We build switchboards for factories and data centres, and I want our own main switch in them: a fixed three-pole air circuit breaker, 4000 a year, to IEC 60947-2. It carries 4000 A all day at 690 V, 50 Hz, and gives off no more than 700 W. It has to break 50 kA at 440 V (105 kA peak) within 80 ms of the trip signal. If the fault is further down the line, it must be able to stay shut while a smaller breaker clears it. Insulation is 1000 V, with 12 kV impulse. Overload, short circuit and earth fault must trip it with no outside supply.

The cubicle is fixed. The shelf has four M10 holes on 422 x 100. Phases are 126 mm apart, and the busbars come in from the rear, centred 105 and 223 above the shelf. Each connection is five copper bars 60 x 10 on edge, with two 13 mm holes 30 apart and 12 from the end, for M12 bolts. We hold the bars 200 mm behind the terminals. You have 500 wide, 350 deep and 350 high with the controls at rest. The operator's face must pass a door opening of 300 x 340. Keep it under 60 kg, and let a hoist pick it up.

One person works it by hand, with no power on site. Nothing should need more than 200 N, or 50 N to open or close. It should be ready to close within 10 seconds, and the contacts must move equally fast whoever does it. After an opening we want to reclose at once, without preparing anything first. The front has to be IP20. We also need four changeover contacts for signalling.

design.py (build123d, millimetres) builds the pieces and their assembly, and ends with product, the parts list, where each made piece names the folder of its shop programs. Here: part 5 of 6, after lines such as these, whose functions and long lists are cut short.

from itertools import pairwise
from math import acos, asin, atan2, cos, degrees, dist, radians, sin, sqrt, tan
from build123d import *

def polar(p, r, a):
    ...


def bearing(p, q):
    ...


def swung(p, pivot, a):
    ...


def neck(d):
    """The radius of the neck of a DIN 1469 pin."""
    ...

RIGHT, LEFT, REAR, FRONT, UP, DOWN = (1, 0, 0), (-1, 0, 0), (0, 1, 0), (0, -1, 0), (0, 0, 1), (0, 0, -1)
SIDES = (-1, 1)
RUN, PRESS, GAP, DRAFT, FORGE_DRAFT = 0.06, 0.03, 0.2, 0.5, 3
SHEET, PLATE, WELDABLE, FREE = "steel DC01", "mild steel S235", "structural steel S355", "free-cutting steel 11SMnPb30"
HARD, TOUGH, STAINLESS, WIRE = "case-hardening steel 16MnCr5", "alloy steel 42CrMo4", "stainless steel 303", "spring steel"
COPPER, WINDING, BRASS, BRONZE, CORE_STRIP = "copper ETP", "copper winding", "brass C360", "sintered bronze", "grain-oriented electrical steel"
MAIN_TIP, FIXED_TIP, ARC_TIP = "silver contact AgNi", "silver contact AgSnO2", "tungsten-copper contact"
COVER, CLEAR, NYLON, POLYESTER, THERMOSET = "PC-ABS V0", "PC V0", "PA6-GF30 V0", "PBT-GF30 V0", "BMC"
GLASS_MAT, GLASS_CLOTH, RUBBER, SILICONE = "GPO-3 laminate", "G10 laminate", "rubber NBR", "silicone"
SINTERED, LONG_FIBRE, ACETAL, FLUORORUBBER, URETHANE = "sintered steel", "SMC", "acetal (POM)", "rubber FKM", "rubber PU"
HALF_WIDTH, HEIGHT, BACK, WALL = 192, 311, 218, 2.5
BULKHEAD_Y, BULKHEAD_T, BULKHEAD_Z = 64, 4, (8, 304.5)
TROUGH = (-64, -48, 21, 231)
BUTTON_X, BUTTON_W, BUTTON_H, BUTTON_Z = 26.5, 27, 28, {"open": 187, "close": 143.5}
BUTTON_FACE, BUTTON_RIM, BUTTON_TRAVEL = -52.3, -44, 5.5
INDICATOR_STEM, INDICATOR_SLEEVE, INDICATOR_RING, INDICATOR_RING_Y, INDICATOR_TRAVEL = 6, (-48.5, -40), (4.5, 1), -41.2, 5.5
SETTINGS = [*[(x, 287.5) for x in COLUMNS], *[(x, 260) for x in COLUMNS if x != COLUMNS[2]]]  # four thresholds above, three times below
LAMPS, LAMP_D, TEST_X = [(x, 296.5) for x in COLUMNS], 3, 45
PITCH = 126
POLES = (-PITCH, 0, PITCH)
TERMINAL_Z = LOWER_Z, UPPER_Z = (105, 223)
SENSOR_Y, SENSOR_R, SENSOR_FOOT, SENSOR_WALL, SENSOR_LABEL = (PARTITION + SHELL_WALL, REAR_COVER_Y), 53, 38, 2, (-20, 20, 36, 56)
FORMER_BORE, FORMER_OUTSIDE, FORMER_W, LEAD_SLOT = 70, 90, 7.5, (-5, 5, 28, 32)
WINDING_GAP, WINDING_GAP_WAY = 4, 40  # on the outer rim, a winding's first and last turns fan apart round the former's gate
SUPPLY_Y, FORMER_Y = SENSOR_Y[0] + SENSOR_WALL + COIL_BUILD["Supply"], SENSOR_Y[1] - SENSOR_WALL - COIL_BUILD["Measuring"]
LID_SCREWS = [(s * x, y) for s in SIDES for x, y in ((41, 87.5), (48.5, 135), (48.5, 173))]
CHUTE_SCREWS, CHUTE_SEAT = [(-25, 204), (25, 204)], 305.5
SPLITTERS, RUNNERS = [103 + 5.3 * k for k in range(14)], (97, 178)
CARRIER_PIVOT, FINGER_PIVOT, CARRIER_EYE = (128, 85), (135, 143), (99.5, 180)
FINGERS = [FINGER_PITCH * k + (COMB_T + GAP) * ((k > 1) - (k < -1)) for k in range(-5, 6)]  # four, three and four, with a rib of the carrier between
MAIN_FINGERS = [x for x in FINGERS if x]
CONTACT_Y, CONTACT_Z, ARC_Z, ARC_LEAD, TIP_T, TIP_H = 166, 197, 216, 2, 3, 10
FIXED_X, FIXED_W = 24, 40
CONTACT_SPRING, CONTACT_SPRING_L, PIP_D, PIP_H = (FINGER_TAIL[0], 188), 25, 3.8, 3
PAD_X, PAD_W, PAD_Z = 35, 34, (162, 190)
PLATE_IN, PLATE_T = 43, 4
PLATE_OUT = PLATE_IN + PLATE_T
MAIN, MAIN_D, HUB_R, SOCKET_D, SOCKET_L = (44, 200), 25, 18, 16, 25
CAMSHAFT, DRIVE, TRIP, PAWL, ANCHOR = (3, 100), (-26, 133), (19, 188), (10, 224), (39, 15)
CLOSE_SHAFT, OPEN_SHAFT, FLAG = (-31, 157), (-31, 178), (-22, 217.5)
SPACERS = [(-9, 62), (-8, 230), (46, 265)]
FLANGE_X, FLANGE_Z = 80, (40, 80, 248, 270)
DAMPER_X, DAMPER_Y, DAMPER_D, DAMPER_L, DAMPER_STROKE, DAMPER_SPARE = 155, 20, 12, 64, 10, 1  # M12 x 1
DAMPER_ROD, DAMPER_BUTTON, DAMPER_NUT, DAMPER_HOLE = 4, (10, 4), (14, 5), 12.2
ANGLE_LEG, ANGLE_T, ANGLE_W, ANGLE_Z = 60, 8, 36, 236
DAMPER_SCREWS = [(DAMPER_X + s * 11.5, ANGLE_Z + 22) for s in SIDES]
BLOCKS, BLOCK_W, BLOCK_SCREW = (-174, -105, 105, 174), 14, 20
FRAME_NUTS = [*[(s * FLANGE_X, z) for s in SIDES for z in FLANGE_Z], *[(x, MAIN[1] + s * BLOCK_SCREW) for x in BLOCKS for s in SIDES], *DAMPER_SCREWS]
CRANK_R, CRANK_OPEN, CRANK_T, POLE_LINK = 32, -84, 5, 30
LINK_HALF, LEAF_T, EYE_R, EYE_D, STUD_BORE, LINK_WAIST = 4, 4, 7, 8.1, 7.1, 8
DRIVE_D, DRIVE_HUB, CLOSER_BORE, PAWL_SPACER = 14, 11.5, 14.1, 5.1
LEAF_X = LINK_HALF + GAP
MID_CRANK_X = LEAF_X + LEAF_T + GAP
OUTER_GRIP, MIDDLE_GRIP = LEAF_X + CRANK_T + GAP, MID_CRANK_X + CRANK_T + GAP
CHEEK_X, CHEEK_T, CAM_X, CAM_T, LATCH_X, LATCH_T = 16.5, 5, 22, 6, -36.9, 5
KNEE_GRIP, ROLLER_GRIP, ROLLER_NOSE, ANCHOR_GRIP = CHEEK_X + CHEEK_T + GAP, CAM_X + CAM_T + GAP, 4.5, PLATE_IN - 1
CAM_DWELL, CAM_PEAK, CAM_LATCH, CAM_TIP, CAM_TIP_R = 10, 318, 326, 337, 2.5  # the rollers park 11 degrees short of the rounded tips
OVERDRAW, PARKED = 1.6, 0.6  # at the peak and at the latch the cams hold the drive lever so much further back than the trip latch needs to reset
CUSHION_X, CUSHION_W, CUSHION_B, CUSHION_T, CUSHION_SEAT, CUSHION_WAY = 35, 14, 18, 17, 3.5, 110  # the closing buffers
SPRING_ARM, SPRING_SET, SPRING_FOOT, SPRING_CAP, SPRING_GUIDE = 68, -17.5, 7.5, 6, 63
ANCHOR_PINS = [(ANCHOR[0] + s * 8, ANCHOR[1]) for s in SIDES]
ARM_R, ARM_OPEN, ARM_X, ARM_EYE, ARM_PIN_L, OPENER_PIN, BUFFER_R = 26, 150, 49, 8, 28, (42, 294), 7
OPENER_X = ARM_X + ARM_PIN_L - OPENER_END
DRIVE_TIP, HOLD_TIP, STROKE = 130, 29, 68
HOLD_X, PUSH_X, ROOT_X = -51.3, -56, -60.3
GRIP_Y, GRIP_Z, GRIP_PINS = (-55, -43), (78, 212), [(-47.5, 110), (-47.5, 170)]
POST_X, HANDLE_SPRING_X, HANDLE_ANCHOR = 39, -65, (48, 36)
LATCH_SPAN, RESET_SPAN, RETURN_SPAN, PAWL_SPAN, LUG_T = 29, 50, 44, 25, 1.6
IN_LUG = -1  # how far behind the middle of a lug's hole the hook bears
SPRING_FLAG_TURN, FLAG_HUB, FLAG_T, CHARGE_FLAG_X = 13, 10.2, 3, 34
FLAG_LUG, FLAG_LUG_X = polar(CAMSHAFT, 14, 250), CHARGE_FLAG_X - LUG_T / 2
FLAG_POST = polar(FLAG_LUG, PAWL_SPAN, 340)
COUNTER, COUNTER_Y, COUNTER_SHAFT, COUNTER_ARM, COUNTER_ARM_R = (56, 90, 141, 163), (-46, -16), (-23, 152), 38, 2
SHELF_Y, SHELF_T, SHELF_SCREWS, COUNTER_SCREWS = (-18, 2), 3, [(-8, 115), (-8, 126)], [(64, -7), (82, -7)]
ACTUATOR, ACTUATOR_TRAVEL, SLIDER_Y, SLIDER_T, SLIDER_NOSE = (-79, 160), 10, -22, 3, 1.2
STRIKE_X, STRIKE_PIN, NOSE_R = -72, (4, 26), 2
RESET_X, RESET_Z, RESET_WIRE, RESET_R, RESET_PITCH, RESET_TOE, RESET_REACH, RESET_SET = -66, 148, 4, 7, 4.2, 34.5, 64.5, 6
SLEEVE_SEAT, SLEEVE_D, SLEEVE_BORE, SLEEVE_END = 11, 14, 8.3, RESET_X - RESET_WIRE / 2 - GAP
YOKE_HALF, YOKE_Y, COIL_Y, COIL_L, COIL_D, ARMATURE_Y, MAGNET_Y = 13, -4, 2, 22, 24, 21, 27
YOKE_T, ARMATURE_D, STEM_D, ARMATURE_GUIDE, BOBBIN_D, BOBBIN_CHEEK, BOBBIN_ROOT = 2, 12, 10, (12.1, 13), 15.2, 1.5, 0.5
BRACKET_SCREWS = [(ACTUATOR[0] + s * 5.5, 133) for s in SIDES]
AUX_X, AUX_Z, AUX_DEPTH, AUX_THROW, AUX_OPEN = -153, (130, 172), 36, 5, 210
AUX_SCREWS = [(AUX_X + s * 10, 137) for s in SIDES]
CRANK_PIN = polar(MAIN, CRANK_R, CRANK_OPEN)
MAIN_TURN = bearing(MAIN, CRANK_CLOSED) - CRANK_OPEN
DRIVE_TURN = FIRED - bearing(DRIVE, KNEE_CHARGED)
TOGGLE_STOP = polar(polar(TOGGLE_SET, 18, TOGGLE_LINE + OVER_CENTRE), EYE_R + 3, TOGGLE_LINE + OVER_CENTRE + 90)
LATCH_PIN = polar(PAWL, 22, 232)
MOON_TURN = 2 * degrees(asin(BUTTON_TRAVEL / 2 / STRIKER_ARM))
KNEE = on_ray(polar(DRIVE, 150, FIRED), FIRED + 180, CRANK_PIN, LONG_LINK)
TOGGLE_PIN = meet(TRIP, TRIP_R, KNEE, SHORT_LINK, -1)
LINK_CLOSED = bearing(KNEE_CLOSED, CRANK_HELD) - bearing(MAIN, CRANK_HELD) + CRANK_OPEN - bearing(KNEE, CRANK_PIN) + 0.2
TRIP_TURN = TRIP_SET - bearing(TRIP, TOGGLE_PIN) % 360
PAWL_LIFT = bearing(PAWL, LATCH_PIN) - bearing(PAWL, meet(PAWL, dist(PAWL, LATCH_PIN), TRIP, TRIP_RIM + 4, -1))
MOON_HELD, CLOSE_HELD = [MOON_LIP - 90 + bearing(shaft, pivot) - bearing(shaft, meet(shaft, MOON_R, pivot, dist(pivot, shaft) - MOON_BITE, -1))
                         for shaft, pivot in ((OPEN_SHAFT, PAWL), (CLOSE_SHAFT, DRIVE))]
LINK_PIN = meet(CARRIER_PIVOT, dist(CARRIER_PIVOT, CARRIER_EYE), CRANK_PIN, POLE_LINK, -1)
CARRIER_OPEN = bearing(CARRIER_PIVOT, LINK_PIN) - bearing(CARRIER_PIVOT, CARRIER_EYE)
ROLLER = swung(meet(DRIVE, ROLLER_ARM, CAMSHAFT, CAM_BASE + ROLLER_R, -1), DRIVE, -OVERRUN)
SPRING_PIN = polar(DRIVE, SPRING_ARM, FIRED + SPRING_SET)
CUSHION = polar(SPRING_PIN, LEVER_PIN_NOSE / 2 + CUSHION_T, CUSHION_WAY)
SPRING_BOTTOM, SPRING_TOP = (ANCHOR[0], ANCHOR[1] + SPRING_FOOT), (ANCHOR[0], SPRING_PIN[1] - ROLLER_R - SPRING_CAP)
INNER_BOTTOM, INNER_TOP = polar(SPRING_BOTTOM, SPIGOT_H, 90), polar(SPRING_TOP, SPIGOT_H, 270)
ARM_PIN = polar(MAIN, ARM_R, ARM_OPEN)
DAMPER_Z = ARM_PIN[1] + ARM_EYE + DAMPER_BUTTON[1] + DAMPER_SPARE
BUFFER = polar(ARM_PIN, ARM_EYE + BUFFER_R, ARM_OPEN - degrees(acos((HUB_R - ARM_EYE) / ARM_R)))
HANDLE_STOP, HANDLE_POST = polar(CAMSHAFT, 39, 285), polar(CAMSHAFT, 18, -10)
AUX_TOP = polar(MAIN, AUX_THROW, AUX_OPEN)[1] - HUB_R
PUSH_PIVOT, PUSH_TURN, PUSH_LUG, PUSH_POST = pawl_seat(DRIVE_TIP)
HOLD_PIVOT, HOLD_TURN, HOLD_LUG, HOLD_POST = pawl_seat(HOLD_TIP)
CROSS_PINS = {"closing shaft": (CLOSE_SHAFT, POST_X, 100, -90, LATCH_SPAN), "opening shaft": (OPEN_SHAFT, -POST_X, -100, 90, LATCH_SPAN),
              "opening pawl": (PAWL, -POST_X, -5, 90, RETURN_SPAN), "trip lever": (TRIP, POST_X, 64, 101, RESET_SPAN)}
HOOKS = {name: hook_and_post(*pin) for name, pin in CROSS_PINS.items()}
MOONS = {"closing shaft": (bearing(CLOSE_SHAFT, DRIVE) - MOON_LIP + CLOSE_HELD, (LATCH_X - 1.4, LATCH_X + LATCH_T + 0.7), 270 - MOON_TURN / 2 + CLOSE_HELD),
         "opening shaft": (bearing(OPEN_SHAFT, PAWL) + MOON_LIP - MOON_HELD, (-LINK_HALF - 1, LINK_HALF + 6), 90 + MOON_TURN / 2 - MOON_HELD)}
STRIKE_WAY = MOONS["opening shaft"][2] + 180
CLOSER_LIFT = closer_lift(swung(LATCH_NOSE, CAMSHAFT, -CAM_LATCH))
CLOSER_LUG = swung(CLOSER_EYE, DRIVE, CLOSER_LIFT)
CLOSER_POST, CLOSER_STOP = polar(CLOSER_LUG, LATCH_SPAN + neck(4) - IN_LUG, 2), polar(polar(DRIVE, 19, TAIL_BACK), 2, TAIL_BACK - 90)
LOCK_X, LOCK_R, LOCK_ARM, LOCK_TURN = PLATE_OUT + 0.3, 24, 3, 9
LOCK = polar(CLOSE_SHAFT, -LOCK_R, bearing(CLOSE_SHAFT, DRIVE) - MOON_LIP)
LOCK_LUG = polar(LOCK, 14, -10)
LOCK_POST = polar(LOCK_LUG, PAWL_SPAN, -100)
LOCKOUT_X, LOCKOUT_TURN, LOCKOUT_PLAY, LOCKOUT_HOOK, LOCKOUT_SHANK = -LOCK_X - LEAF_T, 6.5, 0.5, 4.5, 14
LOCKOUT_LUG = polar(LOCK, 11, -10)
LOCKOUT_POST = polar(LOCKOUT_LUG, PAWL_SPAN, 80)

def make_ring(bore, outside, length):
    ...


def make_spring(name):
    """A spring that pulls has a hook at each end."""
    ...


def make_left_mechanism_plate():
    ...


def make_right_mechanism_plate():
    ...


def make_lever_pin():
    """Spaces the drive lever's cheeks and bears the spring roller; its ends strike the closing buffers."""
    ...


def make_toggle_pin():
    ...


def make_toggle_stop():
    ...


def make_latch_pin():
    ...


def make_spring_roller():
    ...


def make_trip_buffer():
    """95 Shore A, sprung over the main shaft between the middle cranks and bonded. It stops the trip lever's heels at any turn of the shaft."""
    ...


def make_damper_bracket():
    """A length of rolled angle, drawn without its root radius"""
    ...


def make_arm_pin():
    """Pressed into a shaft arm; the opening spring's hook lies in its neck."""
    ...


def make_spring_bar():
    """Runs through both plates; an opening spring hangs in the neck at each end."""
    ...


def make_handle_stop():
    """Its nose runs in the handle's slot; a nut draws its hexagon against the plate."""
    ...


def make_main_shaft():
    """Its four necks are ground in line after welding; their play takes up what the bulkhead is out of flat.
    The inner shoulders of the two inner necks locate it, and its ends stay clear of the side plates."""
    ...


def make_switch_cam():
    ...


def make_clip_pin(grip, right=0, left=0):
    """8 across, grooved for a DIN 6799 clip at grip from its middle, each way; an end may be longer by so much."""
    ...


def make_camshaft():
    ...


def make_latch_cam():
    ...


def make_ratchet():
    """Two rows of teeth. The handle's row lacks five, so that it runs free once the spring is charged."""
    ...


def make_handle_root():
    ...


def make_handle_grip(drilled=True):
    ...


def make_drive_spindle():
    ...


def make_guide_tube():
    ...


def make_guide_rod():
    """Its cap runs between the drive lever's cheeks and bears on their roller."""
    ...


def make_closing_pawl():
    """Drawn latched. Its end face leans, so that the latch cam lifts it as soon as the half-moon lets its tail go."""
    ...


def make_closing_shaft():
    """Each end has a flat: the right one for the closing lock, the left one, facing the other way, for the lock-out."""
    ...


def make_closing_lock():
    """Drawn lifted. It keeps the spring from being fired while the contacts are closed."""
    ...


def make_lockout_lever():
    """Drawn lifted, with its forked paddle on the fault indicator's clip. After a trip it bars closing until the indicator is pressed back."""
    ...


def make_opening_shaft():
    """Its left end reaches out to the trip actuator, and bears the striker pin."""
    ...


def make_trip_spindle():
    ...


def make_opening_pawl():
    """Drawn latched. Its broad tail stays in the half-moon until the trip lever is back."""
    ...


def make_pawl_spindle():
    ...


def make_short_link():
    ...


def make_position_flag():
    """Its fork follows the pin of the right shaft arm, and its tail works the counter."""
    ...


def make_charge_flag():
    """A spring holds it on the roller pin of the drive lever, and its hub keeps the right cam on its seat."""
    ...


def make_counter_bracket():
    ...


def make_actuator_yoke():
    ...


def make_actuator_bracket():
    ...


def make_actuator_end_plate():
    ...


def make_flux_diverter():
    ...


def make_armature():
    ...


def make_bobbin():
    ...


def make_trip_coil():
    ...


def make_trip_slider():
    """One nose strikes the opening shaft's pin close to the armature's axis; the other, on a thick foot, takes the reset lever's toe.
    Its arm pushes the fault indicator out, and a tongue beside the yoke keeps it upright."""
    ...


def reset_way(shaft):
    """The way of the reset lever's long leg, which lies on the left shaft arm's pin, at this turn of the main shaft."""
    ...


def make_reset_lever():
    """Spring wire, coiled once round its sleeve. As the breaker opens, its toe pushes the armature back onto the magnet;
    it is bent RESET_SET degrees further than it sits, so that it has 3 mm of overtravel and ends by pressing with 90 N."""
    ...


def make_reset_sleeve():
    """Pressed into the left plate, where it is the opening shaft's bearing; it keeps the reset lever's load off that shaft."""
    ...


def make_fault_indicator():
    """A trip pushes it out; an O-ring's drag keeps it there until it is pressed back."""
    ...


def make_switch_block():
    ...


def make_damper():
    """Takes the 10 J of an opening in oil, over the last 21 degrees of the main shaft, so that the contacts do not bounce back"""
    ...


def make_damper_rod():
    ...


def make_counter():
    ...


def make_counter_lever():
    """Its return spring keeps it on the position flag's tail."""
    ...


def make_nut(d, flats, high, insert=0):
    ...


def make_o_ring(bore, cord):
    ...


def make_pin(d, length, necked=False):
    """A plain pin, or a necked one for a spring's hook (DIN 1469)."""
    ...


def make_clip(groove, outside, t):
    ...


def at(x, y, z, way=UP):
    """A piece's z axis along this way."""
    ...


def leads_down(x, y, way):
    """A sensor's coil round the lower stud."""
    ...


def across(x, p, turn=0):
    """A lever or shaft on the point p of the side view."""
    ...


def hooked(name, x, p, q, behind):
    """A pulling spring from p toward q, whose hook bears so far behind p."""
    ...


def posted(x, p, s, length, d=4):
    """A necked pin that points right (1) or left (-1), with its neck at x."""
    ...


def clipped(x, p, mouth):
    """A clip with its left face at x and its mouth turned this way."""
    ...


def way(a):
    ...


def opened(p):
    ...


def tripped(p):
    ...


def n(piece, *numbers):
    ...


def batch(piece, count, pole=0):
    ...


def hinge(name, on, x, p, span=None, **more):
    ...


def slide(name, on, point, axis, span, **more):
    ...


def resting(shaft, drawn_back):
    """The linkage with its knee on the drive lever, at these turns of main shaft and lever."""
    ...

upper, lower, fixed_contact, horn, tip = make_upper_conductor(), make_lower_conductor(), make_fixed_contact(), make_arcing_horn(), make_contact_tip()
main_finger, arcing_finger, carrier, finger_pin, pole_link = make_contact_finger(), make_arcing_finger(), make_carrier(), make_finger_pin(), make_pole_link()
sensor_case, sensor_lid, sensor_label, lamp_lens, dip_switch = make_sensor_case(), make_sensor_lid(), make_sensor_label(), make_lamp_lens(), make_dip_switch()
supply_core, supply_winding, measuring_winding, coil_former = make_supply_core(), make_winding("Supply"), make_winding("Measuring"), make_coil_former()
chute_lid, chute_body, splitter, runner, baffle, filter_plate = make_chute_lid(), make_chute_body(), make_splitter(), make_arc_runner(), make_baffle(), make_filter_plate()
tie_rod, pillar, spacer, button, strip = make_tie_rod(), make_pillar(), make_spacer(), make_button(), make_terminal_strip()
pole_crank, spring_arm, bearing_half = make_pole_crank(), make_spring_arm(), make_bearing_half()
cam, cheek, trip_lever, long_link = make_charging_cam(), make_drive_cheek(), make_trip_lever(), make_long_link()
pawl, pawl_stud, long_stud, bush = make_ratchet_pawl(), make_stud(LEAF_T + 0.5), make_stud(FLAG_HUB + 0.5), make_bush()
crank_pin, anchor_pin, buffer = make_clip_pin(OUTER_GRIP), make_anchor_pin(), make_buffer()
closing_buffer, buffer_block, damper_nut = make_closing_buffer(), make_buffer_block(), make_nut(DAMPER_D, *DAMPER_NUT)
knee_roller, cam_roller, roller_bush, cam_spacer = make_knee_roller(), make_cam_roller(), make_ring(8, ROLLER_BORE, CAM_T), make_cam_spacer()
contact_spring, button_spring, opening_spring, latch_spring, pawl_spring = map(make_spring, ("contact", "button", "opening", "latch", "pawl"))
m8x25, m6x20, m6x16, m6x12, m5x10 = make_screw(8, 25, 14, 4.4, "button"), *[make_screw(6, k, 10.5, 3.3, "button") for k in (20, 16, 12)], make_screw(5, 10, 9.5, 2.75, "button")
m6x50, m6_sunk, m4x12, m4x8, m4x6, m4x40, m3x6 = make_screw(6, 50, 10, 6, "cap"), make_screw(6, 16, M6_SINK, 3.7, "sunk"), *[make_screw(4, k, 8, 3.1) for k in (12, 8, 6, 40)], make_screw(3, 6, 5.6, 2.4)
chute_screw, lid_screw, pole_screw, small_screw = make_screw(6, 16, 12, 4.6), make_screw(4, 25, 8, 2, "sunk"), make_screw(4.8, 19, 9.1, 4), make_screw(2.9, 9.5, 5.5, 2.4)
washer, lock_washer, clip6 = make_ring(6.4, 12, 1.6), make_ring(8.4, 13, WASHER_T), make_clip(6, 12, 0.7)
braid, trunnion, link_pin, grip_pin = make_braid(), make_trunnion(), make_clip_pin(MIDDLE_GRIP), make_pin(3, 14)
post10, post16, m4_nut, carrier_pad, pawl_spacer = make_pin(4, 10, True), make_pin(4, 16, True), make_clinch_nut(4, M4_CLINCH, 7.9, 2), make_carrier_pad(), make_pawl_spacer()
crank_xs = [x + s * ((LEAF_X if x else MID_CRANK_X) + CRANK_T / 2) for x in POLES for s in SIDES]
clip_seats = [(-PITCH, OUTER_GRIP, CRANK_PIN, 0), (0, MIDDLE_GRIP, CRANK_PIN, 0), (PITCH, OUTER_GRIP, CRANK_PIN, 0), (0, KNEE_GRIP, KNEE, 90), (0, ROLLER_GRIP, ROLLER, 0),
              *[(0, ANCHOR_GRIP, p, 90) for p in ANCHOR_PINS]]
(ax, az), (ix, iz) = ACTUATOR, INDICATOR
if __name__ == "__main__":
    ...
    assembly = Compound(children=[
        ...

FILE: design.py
        *[Pos(x + s * FIXED_X, CONTACT_Y + TIP_T / 2, CONTACT_Z) * fixed_contact for x in POLES for s in SIDES],  # Fixed contact
        *[Pos(x, 0, 0) * horn for x in POLES],  # Arcing horn
        *[across(x, (CONTACT_Y - ARC_LEAD + TIP_T, ARC_Z), 180) * tip for x in POLES],  # Fixed arcing tip
        *[across(x, CARRIER_PIVOT, CARRIER_OPEN) * carrier for x in POLES],  # Carrier
        *[across(x, CARRIER_PIVOT) * Rot(0, 0, 90 - 90 * s) * trunnion for x in POLES for s in SIDES],  # Trunnion
        *[Pos(x + s * PAD_X, 0, 0) * carrier_pad for x in POLES for s in SIDES],  # Carrier pad
        *[across(x, opened(FINGER_PIVOT)) * finger_pin for x in POLES],  # Finger pin
        *[across(x + u, CARRIER_PIVOT, CARRIER_OPEN) * main_finger for x in POLES for u in MAIN_FINGERS],  # Contact finger
        *[across(x + u, opened((CONTACT_Y - TIP_T, CONTACT_Z)), CARRIER_OPEN) * tip for x in POLES for u in MAIN_FINGERS],  # Contact tip
        *[across(x, CARRIER_PIVOT, CARRIER_OPEN) * arcing_finger for x in POLES],  # Arcing finger
        *[across(x, opened((CONTACT_Y - TIP_T, ARC_Z)), CARRIER_OPEN) * tip for x in POLES],  # Arcing tip
        *[across(x + u, opened(CONTACT_SPRING), CARRIER_OPEN - 90) * contact_spring for x in POLES for u in FINGERS],  # Contact spring
        *[Pos(x + u, 0, 0) * braid for x in POLES for u in (*MAIN_FINGERS, 0)],  # Braid
        *[across(x, CRANK_PIN, bearing(CRANK_PIN, LINK_PIN)) * pole_link for x in POLES],  # Pole link
        *[across(x, LINK_PIN) * link_pin for x in POLES],  # Link pin
        *[clipped(x + (MIDDLE_GRIP if s > 0 else -MIDDLE_GRIP - 0.7), LINK_PIN, 0) * clip6 for x in POLES for s in SIDES],  # Link clip
        *[Pos(x, 0, 0) * sensor_case for x in POLES],  # Sensor case
        *[Pos(x, 0, 0) * sensor_lid for x in POLES],  # Sensor lid
        *[Pos(x, 0, 0) * sensor_label for x in POLES],  # Sensor label
        *[at(x, SUPPLY_Y + FORMER_W - SENSOR_WALL, LOWER_Z, FRONT) * supply_core for x in POLES],  # Supply core
        *[leads_down(x, SUPPLY_Y, REAR) * supply_winding for x in POLES],  # Supply winding
        *[leads_down(x, y, inward) * Rot(0, 0, WINDING_GAP_WAY) * coil_former for x in POLES for y, inward in ((SUPPLY_Y, REAR), (FORMER_Y, FRONT))],  # Coil former
        *[leads_down(x, FORMER_Y, FRONT) * measuring_winding for x in POLES],  # Measuring winding

        *[Pos(x, 0, 0) * chute_lid for x in POLES],  # Chute lid
        *[Pos(x, 0, 0) * chute_body for x in POLES],  # Chute body
        *[Pos(x, y, 0) * splitter for x in POLES for y in SPLITTERS],  # Splitter
        *[Pos(x, y, 0) * Rot(0, 0, 180 * k) * runner for x in POLES for k, y in enumerate(RUNNERS)],  # Arc runner
        *[Pos(x, 0, 0) * baffle for x in POLES],  # Baffle
        *[Pos(x, 0, 0) * filter_plate for x in POLES],  # Filter plate
        *[Pos(x + u, y, HEIGHT) * lid_screw for x in POLES for u, y in LID_SCREWS],  # Lid screw
        *[Pos(x + u, y, CHUTE_SEAT) * chute_screw for x in POLES for u, y in CHUTE_SCREWS],  # Chute screw

        across(0, MAIN) * make_main_shaft(),  # Main shaft-1
        *[across(x, MAIN, CRANK_OPEN) * pole_crank for x in crank_xs],  # Pole crank
        *[across(s * (ARM_X + CRANK_T / 2), MAIN, ARM_OPEN) * spring_arm for s in SIDES],  # Shaft arm
        across(DAMPER_X, MAIN, ARM_OPEN) * spring_arm,  # Shaft arm-3
        across(0, MAIN) * make_trip_buffer(),  # Trip buffer-1
        Pos(DAMPER_X, BULKHEAD_Y, ANGLE_Z) * Rot(0, 0, 180) * make_damper_bracket(),  # Damper bracket-1
        *[at(x, BULKHEAD_Y - ANGLE_T, z, FRONT) * m6x16 for x, z in DAMPER_SCREWS],  # Damper screw
        Pos(DAMPER_X, DAMPER_Y, DAMPER_Z) * make_damper(),  # Damper-1
        Pos(DAMPER_X, DAMPER_Y, DAMPER_Z - DAMPER_SPARE) * make_damper_rod(),  # Damper rod-1
        *[Pos(DAMPER_X, DAMPER_Y, z) * damper_nut for z in (ANGLE_Z - DAMPER_NUT[1], ANGLE_Z + ANGLE_T)],  # Damper nut
        *[across(s * ARM_X, ARM_PIN) * Rot(0, 0, 90 - 90 * s) * make_arm_pin() for s in SIDES],  # Arm pin
        across(AUX_X, MAIN, AUX_OPEN) * make_switch_cam(),  # Switch cam-1
        *[across(x, MAIN, turn) * bearing_half for turn in (0, 180) for x in BLOCKS],  # Bearing half
        *[at(x, 2 * MAIN[0] - BULKHEAD_Y, MAIN[1] + s * BLOCK_SCREW, FRONT) * washer for x in BLOCKS for s in SIDES],  # Bearing washer
        *[at(x, 2 * MAIN[0] - BULKHEAD_Y - 1.6, MAIN[1] + s * BLOCK_SCREW, FRONT) * m6x50 for x in BLOCKS for s in SIDES],  # Bearing screw
        *[across(s * PITCH, CRANK_PIN) * crank_pin for s in SIDES],  # Crank pin
        across(0, CRANK_PIN) * link_pin,  # Middle crank pin-1
        *[clipped(x + (grip if s > 0 else -grip - 0.7), p, mouth) * clip6 for x, grip, p, mouth in clip_seats for s in SIDES],  # Pin clip

        Location() * make_left_mechanism_plate(),  # Left mechanism plate-1
        Location() * make_right_mechanism_plate(),  # Right mechanism plate-1
        *[across(0, p) * spacer for p in SPACERS],  # Spacer
        *[at(s * PLATE_OUT, *p, (s, 0, 0)) * m6x16 for s in SIDES for p in SPACERS],  # Spacer screw
        *[at(s * FLANGE_X, BULKHEAD_Y - PLATE_T, z, FRONT) * m6x12 for s in SIDES for z in FLANGE_Z],  # Mechanism screw
        *[at(s * PLATE_IN, *CAMSHAFT, (s, 0, 0)) * bush for s in SIDES],  # Camshaft bush
        across(0, CAMSHAFT) * make_camshaft(),  # Camshaft-1
        *[across(s * (CAM_X + CAM_T / 2), CAMSHAFT) * cam for s in SIDES],  # Charging cam
        across(LATCH_X, CAMSHAFT) * make_latch_cam(),  # Latch cam-1
        *[at(x, *CAMSHAFT, LEFT) * cam_spacer for x in (-CAM_X - CAM_T, LATCH_X)],  # Cam spacer
        across(PUSH_X, CAMSHAFT) * make_ratchet(),  # Ratchet wheel-1
        clipped(ROOT_X - GAP - 1, CAMSHAFT, 230) * make_clip(8, 16, 1),  # Handle clip-1
        across(ROOT_X, CAMSHAFT) * make_handle_root(),  # Handle root-1
        across(0, CAMSHAFT) * make_handle_grip(),  # Handle grip-1
        *[at(TROUGH[0] + 1, *p, RIGHT) * grip_pin for p in GRIP_PINS],  # Grip pin
        *[across(x, p, turn) * pawl for x, p, turn in ((PUSH_X, PUSH_PIVOT, PUSH_TURN), (HOLD_X, HOLD_PIVOT, HOLD_TURN))],  # Ratchet pawl
        across(ROOT_X + LEAF_T, PUSH_PIVOT) * pawl_stud,  # Pawl stud-1
        across(-PLATE_OUT, HOLD_PIVOT) * Rot(0, 0, 180) * pawl_stud,  # Pawl stud-2
        across(PLATE_OUT, LOCK) * pawl_stud,  # Pawl stud-3
        across(LOCK_X, LOCK) * make_closing_lock(),  # Closing lock-1
        *[hooked("pawl", x + LEAF_T / 2, lug, post, IN_LUG) * pawl_spring for x, lug, post in ((PUSH_X, PUSH_LUG, PUSH_POST), (HOLD_X, HOLD_LUG, HOLD_POST), (LOCK_X, LOCK_LUG, LOCK_POST))],  # Pawl spring
        across(-PLATE_OUT, HANDLE_STOP, bearing(CAMSHAFT, HANDLE_STOP) + 90) * Rot(0, 0, 180) * make_handle_stop(),  # Handle stop-1
        at(-PLATE_IN, *HANDLE_STOP, RIGHT) * make_nut(8, 13, 6.8, 2.4),  # Stop nut-1
        posted(HANDLE_SPRING_X, HANDLE_ANCHOR, -1, 24) * make_pin(4, 24, True),  # Handle spring post-1
        hooked("handle", HANDLE_SPRING_X, HANDLE_POST, HANDLE_ANCHOR, neck(4)) * Rot(0, 0, 90) * make_spring("handle"),  # Handle spring-1
        *[posted(x, p, s, 10) * post10 for x, p, s in ((HANDLE_SPRING_X, HANDLE_POST, -1), (PUSH_X + LEAF_T / 2, PUSH_POST, 1), (HOLD_X + LEAF_T / 2, HOLD_POST, -1))],  # Short post
        *[posted(x, post, -x / POST_X, 10) * post10 for x, _, post in HOOKS.values()],  # Short post
        posted(LOCK_X + LEAF_T / 2, LOCK_POST, 1, 10) * post10,  # Short post-8
        *[posted(LATCH_X + LATCH_T / 2, p, 1, 16) * post16 for p in (CLOSER_POST, CLOSER_STOP)],  # Long post
        *[across(x, polar(axis, -4, turn), turn - 90) * post16 for axis, x, turn, _, _ in CROSS_PINS.values()],  # Cross pin
        *[hooked("latch", *HOOKS[name], neck(4)) * latch_spring for name in MOONS],  # Latch spring
        hooked("latch", LATCH_X + LATCH_T / 2, CLOSER_LUG, CLOSER_POST, IN_LUG) * latch_spring,  # Latch spring-3
        hooked("return", *HOOKS["opening pawl"], neck(4)) * make_spring("return"),  # Return spring-1
        hooked("reset", *HOOKS["trip lever"], neck(4)) * make_spring("reset"),  # Reset spring-1
        across(0, DRIVE) * make_drive_spindle(),  # Drive spindle-1
        *[across(s * (CHEEK_X + CHEEK_T / 2), DRIVE) * cheek for s in SIDES],  # Drive lever
        across(0, ROLLER) * make_clip_pin(ROLLER_GRIP, ROLLER_NOSE),  # Roller pin-1
        *[at(s * CAM_X, *ROLLER, (s, 0, 0)) * cam_roller for s in SIDES],  # Cam roller
        *[at(s * CAM_X, *ROLLER, (s, 0, 0)) * roller_bush for s in SIDES],  # Roller bush
        across(0, SPRING_PIN) * make_lever_pin(),  # Lever pin-1
        at(GAP - CHEEK_X, *SPRING_PIN, RIGHT) * make_spring_roller(),  # Spring roller-1
        *[across(s * CUSHION_X, CUSHION, CUSHION_WAY - 90) * buffer_block for s in SIDES],  # Buffer block
        *[across(s * CUSHION_X, CUSHION, CUSHION_WAY - 90) * closing_buffer for s in SIDES],  # Closing buffer
        *[across(0, p) * anchor_pin for p in ANCHOR_PINS],  # Anchor pin
        across(0, ANCHOR) * make_guide_tube(),  # Guide tube-1
        across(0, SPRING_TOP) * make_guide_rod(),  # Guide rod-1
        across(0, SPRING_BOTTOM) * make_spring("closing"),  # Closing spring-1
        across(0, INNER_BOTTOM) * make_spring("inner closing"),  # Inner closing spring-1
        across(LATCH_X, DRIVE, CLOSER_LIFT) * make_closing_pawl(),  # Closing pawl-1
        *[at(x, *DRIVE, LEFT) * pawl_spacer for x in (-CHEEK_X - CHEEK_T, -CHEEK_X - CHEEK_T - PAWL_SPACER, LATCH_X)],  # Pawl spacer
        across(0, CLOSE_SHAFT, MOONS["closing shaft"][0] - 90) * make_closing_shaft(),  # Closing shaft-1
        across(0, OPEN_SHAFT, MOONS["opening shaft"][0] - 90) * make_opening_shaft(),  # Opening shaft-1
        across(0, TRIP) * make_trip_spindle(),  # Trip spindle-1
        *[across(s * (LEAF_X + LEAF_T / 2), TRIP, -TRIP_TURN) * trip_lever for s in SIDES],  # Trip lever
        across(0, TOGGLE_PIN) * make_toggle_pin(),  # Toggle pin-1
        across(0, tripped(TOGGLE_STOP)) * make_toggle_stop(),  # Toggle stop-1
        across(0, PAWL) * make_pawl_spindle(),  # Pawl spindle-1
        across(0, PAWL, -PAWL_LIFT) * make_opening_pawl(),  # Opening pawl-1
        across(0, swung(LATCH_PIN, PAWL, -PAWL_LIFT)) * make_latch_pin(),  # Latch pin-1
        across(0, TOGGLE_PIN, bearing(TOGGLE_PIN, KNEE)) * make_short_link(),  # Short link-1
        *[across(s * (LEAF_X + LEAF_T / 2), KNEE, bearing(KNEE, CRANK_PIN)) * long_link for s in SIDES],  # Long link
        across(0, KNEE) * make_clip_pin(KNEE_GRIP),  # Knee pin-1
        *[at(s * MID_CRANK_X, *KNEE, (s, 0, 0)) * knee_roller for s in SIDES],  # Knee roller
        *[across(s * PLATE_OUT, p) * Rot(0, 0, 90 - 90 * s) * long_stud for s, p in ((-1, BUFFER), (1, BUFFER), (1, FLAG), (-1, LOCK))],  # Long stud
        *[at(s * (PLATE_OUT + GAP), *BUFFER, (s, 0, 0)) * buffer for s in SIDES],  # Buffer
        across(0, OPENER_PIN) * make_spring_bar(),  # Spring bar-1
        *[hooked("opening", s * OPENER_X, ARM_PIN, OPENER_PIN, neck(8)) * Rot(0, 0, 90) * opening_spring for s in SIDES],  # Opening spring
        across(0, FLAG) * make_position_flag(),  # Position flag-1
        across(0, CAMSHAFT) * make_charge_flag(),  # Charge flag-1
        posted(FLAG_LUG_X, FLAG_POST, -1, 16) * post16,  # Long post-3
        hooked("pawl", FLAG_LUG_X, FLAG_LUG, FLAG_POST, IN_LUG) * pawl_spring,  # Pawl spring-4
        across(0, LOCK) * make_lockout_lever(),  # Lockout lever-1
        posted(LOCKOUT_X + LUG_T / 2, LOCKOUT_POST, -1, 10) * post10,  # Short post-9
        hooked("pawl", LOCKOUT_X + LUG_T / 2, LOCKOUT_LUG, LOCKOUT_POST, IN_LUG) * pawl_spring,  # Pawl spring-5
        Location() * make_counter_bracket(),  # Counter bracket-1
        *[at(PLATE_OUT + SHELF_T, *p, RIGHT) * m4x8 for p in SHELF_SCREWS],  # Counter bracket screw
        Location() * make_counter(),  # Counter-1
        Location() * make_counter_lever(),  # Counter lever-1
        *[Pos(x, y, COUNTER[2] + 3) * m3x6 for x, y in COUNTER_SCREWS],  # Counter screw

        Pos(ax, 0, az) * make_actuator_bracket(),  # Actuator bracket-1
        *[at(x, BULKHEAD_Y - 2, z, FRONT) * m4x6 for x, z in BRACKET_SCREWS],  # Bracket screw
        Pos(ax, 0, az) * make_actuator_yoke(),  # Actuator yoke-1
        at(ax, MAGNET_Y, az, REAR) * make_ring(0, 14, 4),  # Magnet-1
        Pos(ax, 0, az) * Rot(0, 0, 90) * make_flux_diverter(),  # Flux diverter-1
        at(ax, COIL_Y, az, REAR) * make_ring(*ARMATURE_GUIDE, COIL_L),  # Armature guide-1
        at(ax, COIL_Y, az, REAR) * make_bobbin(),  # Bobbin-1
        at(ax, COIL_Y + BOBBIN_CHEEK, az, REAR) * make_trip_coil(),  # Trip coil-1
        Pos(ax, 0, az) * Rot(0, 0, 90) * make_armature(),  # Armature-1
        Pos(ax, 0, az) * make_actuator_end_plate(),  # Actuator end plate-1
        *[at(ax, YOKE_Y + 3, az + s * (YOKE_HALF + YOKE_T), (0, 0, s)) * m3x6 for s in SIDES],  # Actuator screw
        at(ax, SLIDER_Y, az, FRONT) * m4x8,  # Slider screw-1
        at(ax, YOKE_Y, az, FRONT) * make_spring("actuator"),  # Actuator spring-1
        Location() * make_trip_slider(),  # Trip slider-1
        across(STRIKE_X, polar(OPEN_SHAFT, -4, STRIKE_WAY), STRIKE_WAY - 90) * make_pin(*STRIKE_PIN),  # Striker pin-1
        across(0, OPEN_SHAFT) * make_reset_lever(),  # Reset lever-1
        across(0, OPEN_SHAFT) * make_reset_sleeve(),  # Reset sleeve-1
        at(SLEEVE_END, *OPEN_SHAFT, LEFT) * make_ring(8.4, 15, 1.6),  # Reset washer-1
        Pos(ix, 0, iz) * Rot(0, 0, 90) * make_fault_indicator(),  # Fault indicator-1
        at(ix, INDICATOR_RING_Y, iz, REAR) * make_o_ring(*INDICATOR_RING),  # Indicator ring-1
        Location(Plane((ix, INDICATOR_SLEEVE[1] + INDICATOR_TRAVEL, iz), RIGHT, REAR)) * make_clip(5, 11, 0.7),  # Indicator clip-1
        Location() * make_switch_block(),  # Auxiliary switch-1
        at(AUX_X, MAIN[0], AUX_TOP, DOWN) * make_pin(8, 16),  # Auxiliary plunger-1
        *[at(x, BULKHEAD_Y - AUX_DEPTH, z, FRONT) * m4x40 for x, z in AUX_SCREWS],  # Switch screw
    ])

    DARK, LIGHT, STONE, ZINC, BLACK, SILVER = "#524e49 plastic", "#dcd6c8 plastic", "#cfcabf plastic", "zinc steel", "blackened steel", "silver"
    made = [
        (PLATE, ZINC, "Left side plate, Right side plate, Bulkhead, Nut bar, Damper bracket, Actuator end plate"),
        (SHEET, ZINC, "Floor plate, Side shim, Button plate, Harness rail, Actuator bracket, Actuator yoke, Counter bracket"),
        (PLATE, "#b3a36e zinc steel", "Left foot, Right foot, Lifting plate"),
        (SHEET, "nickel", "Splitter, Arc runner"),
        (FREE, ZINC, "Tie rod, Pillar, Spacer, Pawl stud, Long stud, Flux diverter, Armature, Guide tube, Cam spacer, Pawl spacer, Spring bar, Arm pin, Handle stop, Reset sleeve"),
        (WELDABLE, ZINC, "Main shaft, Pole crank, Shaft arm, Switch cam, Left mechanism plate, Right mechanism plate, Buffer block"),
        (WELDABLE, BLACK, "Handle root"),
        (HARD, BLACK, "Charging cam, Drive lever, Trip lever, Latch pin, Short link, Long link, Closing shaft, Opening shaft, Cam roller, Knee roller, Spring roller, Guide rod"),
        (TOUGH, BLACK, "Camshaft, Drive spindle, Trip spindle, Pawl spindle, Roller pin, Knee pin, Crank pin, Middle crank pin, Link pin, Anchor pin, Lever pin, Toggle pin, Toggle stop"),
        (SINTERED, BLACK, "Latch cam, Ratchet wheel, Ratchet pawl, Closing pawl, Closing lock, Opening pawl"),
        (STAINLESS, "stainless steel", "Finger pin, Trunnion"),
        (BRONZE, "bronze", "Bearing half"),
        (BRASS, "brass", "Armature guide"),
        (WIRE, "steel", "Closing spring, Inner closing spring, Opening spring, Contact spring, Button spring, Handle spring, Pawl spring, Latch spring, Return spring, Reset spring, Actuator spring, Reset lever"),
        (COVER, DARK, "Front cover, Left side cover, Right side cover"),
        (COVER, "#494e48 plastic", "Trip unit case, Trip unit lid"),
        (COVER, LIGHT, "Centre panel"),
        (COVER, STONE, "Terminal deck"),
        (COVER, "#d8342f plastic", "Open button"),
        (COVER, "#12915a plastic", "Close button, Position flag"),
        (COVER, "white plastic", "Charge flag"),
        (CLEAR, "clear", "Window"),
        (NYLON, DARK, "Handle grip, Trip slider, Lockout lever"),
        (ACETAL, DARK, "Fault indicator"),
        (POLYESTER, "#d1cec7 plastic", "Rear cover, Sensor retainer, Terminal shroud"),
        (POLYESTER, "#d2c09a plastic", "Sensor case, Sensor lid, Coil former, Bobbin"),
        (LONG_FIBRE, STONE, "Left pole shell, Right pole shell, Carrier"),
        (THERMOSET, STONE, "Chute lid, Chute body, Baffle"),
        (GLASS_MAT, "#a5252c plastic", "Filter plate, Phase barrier"),
        (GLASS_CLOTH, "#9aa56e plastic", "Pole link"),
        (RUBBER, "black rubber", "Buffer"),
        (URETHANE, "#b8863c rubber", "Closing buffer, Trip buffer"),
        (FLUORORUBBER, "black rubber", "Carrier pad"),
        (SILICONE, LIGHT, "Keypad"),
        (COPPER, SILVER, "Terminal, Upper conductor, Lower conductor, Contact finger, Arcing finger"),
        (COPPER, "copper", "Arcing horn"),
        (MAIN_TIP, SILVER, "Contact tip"),
        (FIXED_TIP, SILVER, "Fixed contact"),
        (ARC_TIP, "bronze", "Arcing tip, Fixed arcing tip"),
        (WINDING, "copper", "Supply winding, Measuring winding, Trip coil"),
        (CORE_STRIP, "steel", "Supply core"),
        ("FR4", "green plastic", "Trip board"),
    ]

    # Machine screws without a lock washer have a locking patch, DIN 267-28. The lid's are countersunk thread-forming screws for plastics
    bought = {
        "Foot screw": "ISO7380 M6x20", "Tie rod screw": "ISO7380 M6x20", "Spacer screw": "ISO7380 M6x16", "Mechanism screw": "ISO7380 M6x12", "Side screw": "ISO7380 M5x10",
        "Terminal screw": "ISO7380 M8x25", "Earth stud": "STUD M8x20", "Earth nut": "ISO4032 M8", "Bearing screw": "ISO4762 M6x50", "Bearing washer": "ISO7089 M6",
        "Rear screw": "ISO10642 M6x16", "Conductor screw": "ISO10642 M6x16", "Damper screw": "ISO7380 M6x16",
        "Cover screw": "ISO7045 M4x12", "Window screw": "ISO7045 M4x12", "Switch screw": "ISO7045 M4x40", "Actuator screw": "ISO7045 M3x6", "Counter screw": "ISO7045 M3x6",
        **dict.fromkeys(("Trip unit screw", "Bracket screw", "Rail screw", "Floor screw"), "ISO7045 M4x6"),
        **dict.fromkeys(("Side cover screw", "Deck screw", "Counter bracket screw", "Slider screw"), "ISO7045 M4x8"),
        "Chute screw": "ISO7045 M6x16", "Lid screw": "WOOD 4x25", "Pole screw": "TAPPING 4.8x19", "Board screw": "TAPPING 2.9x9.5", "Panel screw": "TAPPING 2.9x9.5",
        "Button screw": "TAPPING 2.9x9.5", "Strip screw": "TAPPING 2.9x9.5", "Pin clip": "DIN6799 6", "Handle clip": "DIN6799 8", "Stop nut": "ISO7040 M8", "Side cover nut": "CLINCH M4",
        "Frame nut": "CLINCH M6", "Pillar nut": "CLINCH M5", "Link clip": "DIN6799 6", "Magnet": "MAGNET 14x4", "Indicator ring": "ORING 4.5x1", "Indicator clip": "DIN6799 5",
    }
    units = {
        "Short post": ("grooved pin with neck DIN 1469 4x10", "steel", ZINC, 1), "Long post": ("grooved pin with neck DIN 1469 4x16", "steel", ZINC, 1.5),
        "Cross pin": ("grooved pin with neck DIN 1469 4x16", "steel", ZINC, 1.5), "Handle spring post": ("grooved pin with neck DIN 1469 4x24", "steel", ZINC, 2.3),
        "Striker pin": ("half-length grooved pin ISO 8745 4x26", "steel", ZINC, 2.6), "Grip pin": ("centre-grooved pin ISO 8742 3x14", "steel", ZINC, 0.8),
        "Earth washer": ("conical washer DIN 6796 M8, 8.4x18x2", "spring steel", ZINC, 3),
        "Rating label": ("self-adhesive polyester label 64 x 61", "PET", LIGHT, 1.5), "Reset washer": ("small washer ISO 7092 M8, 8.4x15x1.6", "steel", ZINC, 1.5),
        "Terminal washer": ("serrated conical safety washer M8, 8.4x13x0.8", "spring steel", BLACK, 0.5), "Grommet": ("rubber grommet, bore 3.5, for a hole of 9 in 4 mm", "rubber", "black rubber", 0.6),
        "Braid": ("flexible copper braid 105 mm2, 7.4 x 26, 42 flat tapes graded from 45 to 110 long, ends compacted and stepped", "woven copper webbing", "copper", 75),
        "Camshaft bush": ("flanged bronze bush ISO 4379 14x18x6", "bronze", "bronze", 7), "Roller bush": ("wrapped bush ISO 3547 8x10x6, PTFE lined", "bronze", "bronze", 1.3),
        "Lamp lens": ("ribbed press-in lens 3 x 2.5", "PC", "clear", 0.03), "Sensor label": ("self-adhesive polyester label 40 x 20", "PET", "white plastic", 0.2),
        "Counter": ("mechanical stroke counter, 5 digits, spring return, no reset", "ABS", "#77746e plastic", 22),
        "Counter lever": ("mechanical stroke counter, 5 digits, spring return, no reset", "steel", ZINC, 4),
        "Setting switch": ("DIP switch, 4 ways at 2.54, SMD, 24 V 25 mA", "PBT-GF30", STONE, 0.9), "Rating plug": ("rating plug 4000 A", "PC", "#33332f plastic", 4),
        "Terminal strip": ("spring terminal strip 14-way 5.08, 0.2 to 2.5 mm2, 400 V 12 A", "PA6", "#8d887e plastic", 26),
        "Auxiliary switch": ("auxiliary switch block, 4 changeover contacts 400 V 3 A", "PA6", "black plastic", 70),
        "Auxiliary plunger": ("auxiliary switch block, 4 changeover contacts 400 V 3 A", "acetal (POM)", "white plastic", 1),
        "Damper": ("self-compensating hydraulic shock absorber M12x1, stroke 10, 16 J, to 3.6 m/s, spring return", "steel", BLACK, 40),
        "Damper rod": ("self-compensating hydraulic shock absorber M12x1, stroke 10, 16 J, to 3.6 m/s, spring return", "steel", "steel", 5),
        "Damper nut": ("lock nut M12x1, 14 across flats, 5 high", "steel", BLACK, 2.5),
    }
    shared = {"Open button": "button", "Close button": "button", "Fixed arcing tip": "arcing_tip", "Middle crank pin": "link_pin"}
    pieces = {name: {"folder": shared.get(name, name.lower().replace(" ", "_")), "material": material, "finish": finish} for material, finish, names in made for name in names.split(", ")}
    pieces |= {name: {"bought": size} for name, size in bought.items()}
    pieces |= {name: dict(zip(("bought", "material", "finish", "grams"), row)) for name, row in units.items()}
    pieces["Braid"]["flexible"] = True
    for name, male, length in (("Damper", True, DAMPER_L), ("Damper nut", False, DAMPER_NUT[1])):
        pieces[name]["threads"] = [{"male": male, "d": DAMPER_D, "pitch": 1, "from": [0, 0, 0], "to": [0, 0, length]}]
    for finish, screws in ((BLACK, ("Terminal", "Lid", "Cover", "Side cover")), (ZINC, ("Rear", "Conductor", "Foot", "Side", "Tie rod", "Spacer", "Mechanism", "Bearing", "Damper"))):
        for name in screws:
            pieces[f"{name} screw"]["finish"] = finish

    bodies = {
        "frame": ["Bulkhead-1"],
        "handle": ["Handle root-1", "Handle grip-1", *batch("Grip pin", 2), "Pawl stud-1", *n("Short post", 1, 2)],
        "drive pawl": ["Ratchet pawl-1"],
        "holding pawl": ["Ratchet pawl-2"],
        "camshaft": ["Camshaft-1", *batch("Charging cam", 2), "Latch cam-1", *batch("Cam spacer", 2), "Ratchet wheel-1", "Handle clip-1"],
        "drive lever": ["Drive spindle-1", *batch("Drive lever", 2), "Roller pin-1", *batch("Cam roller", 2), *batch("Roller bush", 2), "Lever pin-1", "Spring roller-1", *n("Pin clip", 9, 10), *batch("Pawl spacer", 3)],
        "guide rod": ["Guide rod-1", "Closing spring-1", "Inner closing spring-1"],
        "closing pawl": ["Closing pawl-1"],
        "closing shaft": ["Closing shaft-1", "Cross pin-1"],
        "closing lock": ["Closing lock-1"],
        "lockout": ["Lockout lever-1"],
        "close button": ["Close button-1"],
        "open button": ["Open button-1"],
        "opening shaft": ["Opening shaft-1", "Cross pin-2", "Striker pin-1", "Reset washer-1"],
        "opening pawl": ["Pawl spindle-1", "Opening pawl-1", "Latch pin-1", "Cross pin-3"],
        "trip lever": ["Trip spindle-1", *batch("Trip lever", 2), "Toggle pin-1", "Toggle stop-1", "Cross pin-4"],
        "toggle": ["Short link-1", "Knee pin-1", *batch("Knee roller", 2), *n("Pin clip", 7, 8)],
        "long link": batch("Long link", 2),
        "main shaft": ["Main shaft-1", *batch("Pole crank", 6), *batch("Shaft arm", 3), *batch("Arm pin", 2), "Switch cam-1", "Trip buffer-1", *batch("Crank pin", 2), "Middle crank pin-1", *batch("Pin clip", 6)],
        "position flag": ["Position flag-1"],
        "charge flag": ["Charge flag-1"],
        "counter": ["Counter lever-1"],
        "trip actuator": ["Armature-1", "Trip slider-1", "Slider screw-1"],
        "reset lever": ["Reset lever-1"],
        "fault indicator": ["Fault indicator-1", "Indicator ring-1", "Indicator clip-1"],
        "auxiliary switch": ["Auxiliary plunger-1"],
        "damper": ["Damper rod-1"],
    }
    plates = ["Left mechanism plate-1", "Right mechanism plate-1"]
    pressed = {
        "Bulkhead-1": [*batch("Frame nut", len(FRAME_NUTS)), *batch("Pillar nut", 4)], "Trip unit case-1": batch("Lamp lens", len(LAMPS)),
        "Left side plate-1": n("Side cover nut", 1, 2), "Right side plate-1": [*n("Side cover nut", 3, 4), "Earth stud-1"],
        plates[0]: ["Camshaft bush-1", "Pawl stud-2", "Handle spring post-1", *n("Short post", 3, 5, 6, 9), *batch("Long post", 2), *n("Long stud", 1, 4), "Reset sleeve-1"],
        plates[1]: ["Camshaft bush-2", "Pawl stud-3", *n("Short post", 4, 7, 8), "Long post-3", *n("Long stud", 2, 3)],
        "Long stud-1": ["Buffer-1"], "Long stud-2": ["Buffer-2"], "Shaft arm-1": ["Arm pin-1"], "Shaft arm-2": ["Arm pin-2"],
        "Handle root-1": [*batch("Grip pin", 2), "Pawl stud-1", *n("Short post", 1, 2)], "Cam roller-1": ["Roller bush-1"], "Cam roller-2": ["Roller bush-2"],
        **{copy: ["Drive spindle-1", "Lever pin-1"] for copy in batch("Drive lever", 2)},
        **{copy: ["Trip spindle-1", "Toggle pin-1", "Toggle stop-1"] for copy in batch("Trip lever", 2)},
        "Closing spring-1": ["Guide rod-1"], "Closing shaft-1": ["Cross pin-1"], "Opening shaft-1": ["Cross pin-2", "Striker pin-1"],
        "Opening pawl-1": ["Pawl spindle-1", "Latch pin-1"], "Pawl spindle-1": ["Cross pin-3"], "Trip spindle-1": ["Cross pin-4"],
    }
    joins = [[a, b, "press"] for b, inside in pressed.items() for a in inside]
    joins += [[copy, "Main shaft-1", "weld"] for copy in (*batch("Pole crank", 6), *batch("Shaft arm", 3), "Switch cam-1")]  # MAG fillets, in a jig; a pair of cranks on its outer faces
    joins += [[block, plate, "weld"] for block, plate in zip(batch("Buffer block", 2), plates)]  # MAG fillets of 4 on three sides, before the plate's bores are reamed
    joins += [[a, b, "glue"] for a, b in (*zip(batch("Closing buffer", 2), batch("Buffer block", 2)), ("Trip buffer-1", "Main shaft-1"))]
    joins += [["Actuator yoke-1", "Actuator bracket-1", "weld"], *[["Magnet-1", iron, "magnet"] for iron in ("Actuator yoke-1", "Flux diverter-1")],
              ["Rating label-1", "Front cover-1", "glue"], ["Rating plug-1", "Trip unit case-1", "snap"]]
    joins += [["Trip coil-1", "Bobbin-1", "glue"]]  # wound on and varnished
    joins += [[copy, "Trip board-1", "solder"] for copy in batch("Setting switch", len(SETTINGS))]
    joins += [[f"Phase barrier-{k}", shell, "snap"] for k in (1, 2) for shell in (f"Right pole shell-{k}", f"Left pole shell-{k + 1}")]

    stroke = SPRING_PIN[1] - swung(SPRING_PIN, DRIVE, -DRIVE_TURN - OVERDRAW)[1]
    latched = {"camshaft": CAM_LATCH, "trip lever": TRIP_TURN}
    # The handle's pawl turns the camshaft, the drive lever lifts the toggle's knee, and the latch pin holds the trip lever.
    joints = [
        hinge("handle", "frame", ROOT_X + 2, CAMSHAFT, [0, STROKE]),
        hinge("drive pawl", "handle", PUSH_X + 2, PUSH_PIVOT, [-3, 13]),
        hinge("holding pawl", "frame", HOLD_X + 2, HOLD_PIVOT, [-7, 8]),
        hinge("camshaft", "frame", 0, CAMSHAFT, after={"close button": BUTTON_TRAVEL}),  # it passes its latch only when that is freed
        hinge("drive lever", "frame", 0, DRIVE, [-DRIVE_TURN - OVERDRAW, 0]),
        slide("guide rod", "frame", [0, *polar(SPRING_BOTTOM, SPRING_GUIDE - 8, 90)], DOWN, [0, stroke]),
        hinge("closing pawl", "frame", LATCH_X + 2, DRIVE, [-CLOSER_LIFT, 3]),
        slide("close button", "frame", [BUTTON_X, -47, BUTTON_Z["close"]], REAR, [0, BUTTON_TRAVEL]),
        hinge("closing shaft", "frame", 0, CLOSE_SHAFT, [-CLOSE_HELD, MOON_TURN - CLOSE_HELD]),
        hinge("closing lock", "frame", LOCK_X + 2, LOCK, [-LOCK_TURN - 0.5, 0.5]),
        hinge("lockout", "frame", LOCKOUT_X, LOCK, [0, LOCKOUT_TURN]),
        slide("open button", "frame", [BUTTON_X, -47, BUTTON_Z["open"]], REAR, [0, BUTTON_TRAVEL]),
        slide("trip actuator", "frame", [ax, 8, az], FRONT, [0, ACTUATOR_TRAVEL], holds_by=["Flux diverter-1", "Armature-1"],  # by the magnet's pull
              after={**latched, "main shaft": MAIN_TURN, "fault indicator": ACTUATOR_TRAVEL / 2}),  # the slider itself pushes the indicator out
        hinge("reset lever", "frame", RESET_X + RESET_PITCH / 2, OPEN_SHAFT, [reset_way(MAIN_TURN) - reset_way(0) - GAP, 0]),
        slide("fault indicator", "frame", [ix, sum(INDICATOR_SLEEVE) / 2, iz], FRONT, [0, INDICATOR_TRAVEL], holds_by=["Indicator ring-1", "Centre panel-1"]),
        hinge("opening shaft", "frame", 0, OPEN_SHAFT, [MOON_HELD - MOON_TURN, MOON_HELD]),
        hinge("opening pawl", "frame", 0, PAWL, [0, PAWL_LIFT]),
        hinge("trip lever", "frame", 0, TRIP, [0, TRIP_TURN], after={"camshaft": CAM_LATCH, "main shaft": 0}),
        hinge("main shaft", "frame", 0, MAIN, [0, MAIN_TURN], after=latched),
        hinge("long link", "main shaft", 0, CRANK_PIN, [LINK_CLOSED, resting(0, DRIVE_TURN)["long link"]], after=latched),
        hinge("toggle", "long link", 0, KNEE),
        hinge("position flag", "frame", PLATE_OUT + 5, FLAG),
        hinge("charge flag", "frame", 34, CAMSHAFT, [0, SPRING_FLAG_TURN + 0.5]),
        hinge("counter", "frame", COUNTER[0] + 5, COUNTER_SHAFT, [0, 45]),
        slide("auxiliary switch", "frame", [AUX_X, MAIN[0], 165], DOWN, [0, 3]),
        slide("damper", "frame", [DAMPER_X, DAMPER_Y, DAMPER_Z + DAMPER_STROKE / 2], DOWN, [0, DAMPER_STROKE - DAMPER_SPARE]),
    ]
    loops = [
        {"between": ["toggle", "trip lever"], "at": [0, *TOGGLE_PIN], "axis": RIGHT},
        {"between": ["position flag", "main shaft"], "type": "slot", "at": [56, *ARM_PIN], "axis": RIGHT, "along": way(bearing(FLAG, ARM_PIN))},
    ]
    followers = [
        {"joint": "drive pawl", "between": ["Ratchet pawl-1", "Ratchet wheel-1"], "toward": 1},
        {"joint": "holding pawl", "between": ["Ratchet pawl-2", "Ratchet wheel-1"], "toward": 1},
        {"joint": "drive lever", "between": ["Cam roller-1", "Charging cam-1"], "toward": 1},
        {"joint": "guide rod", "between": ["Guide rod-1", "Spring roller-1"], "toward": -1},
        {"joint": "charge flag", "between": ["Charge flag-1", "Roller pin-1"], "toward": 1},
        {"joint": "counter", "between": ["Counter lever-1", "Position flag-1"], "toward": -1},
        {"joint": "closing pawl", "between": ["Closing pawl-1", "Latch cam-1"], "toward": -1},
        {"joint": "closing shaft", "between": ["Closing shaft-1", "Close button-1", "Closing pawl-1"], "toward": -1},
        {"joint": "closing lock", "between": ["Closing lock-1", "Shaft arm-2", "Closing shaft-1"], "toward": -1},
        {"joint": "lockout", "between": ["Lockout lever-1", "Indicator clip-1", "Closing shaft-1"], "toward": 1},
        {"joint": "opening pawl", "between": ["Latch pin-1", "Trip lever-1"], "toward": 1},
        {"joint": "opening shaft", "between": ["Opening shaft-1", "Striker pin-1", "Open button-1", "Trip slider-1", "Opening pawl-1"], "toward": 1},
        {"joint": "reset lever", "between": ["Reset lever-1", "Arm pin-1"], "toward": -1},  # by its weight
        {"joint": "auxiliary switch", "between": ["Auxiliary plunger-1", "Switch cam-1"], "toward": -1},
        {"joint": "damper", "between": ["Damper rod-1", "Shaft arm-3"], "toward": 1},
    ]
    stops = [
        *[{"joint": "handle", "at": a, "between": ["Handle root-1", "Handle stop-1"]} for a in (0, STROKE)],
        *[{"joint": name.lower(), "at": a, "between": [f"{name}-1", other]} for name in ("Open button", "Close button") for a, other in ((0, "Centre panel-1"), (BUTTON_TRAVEL, "Button plate-1"))],
        *[{"joint": "trip actuator", "at": a, "between": ["Armature-1", other]} for a, other in ((0, "Flux diverter-1"), (ACTUATOR_TRAVEL, "Actuator end plate-1"))],
        *[{"joint": "fault indicator", "at": a, "between": [own, "Centre panel-1"]} for a, own in ((0, "Fault indicator-1"), (INDICATOR_TRAVEL, "Indicator clip-1"))],
        {"joint": "drive lever", "at": 0, "between": ["Lever pin-1", "Closing buffer-1"]},
        {"joint": "main shaft", "at": 0, "between": ["Shaft arm-1", "Buffer-1"]},  # the damper has taken the blow by then
        {"joint": "trip lever", "at": 0, "between": ["Trip lever-1", "Trip buffer-1"]},
    ]
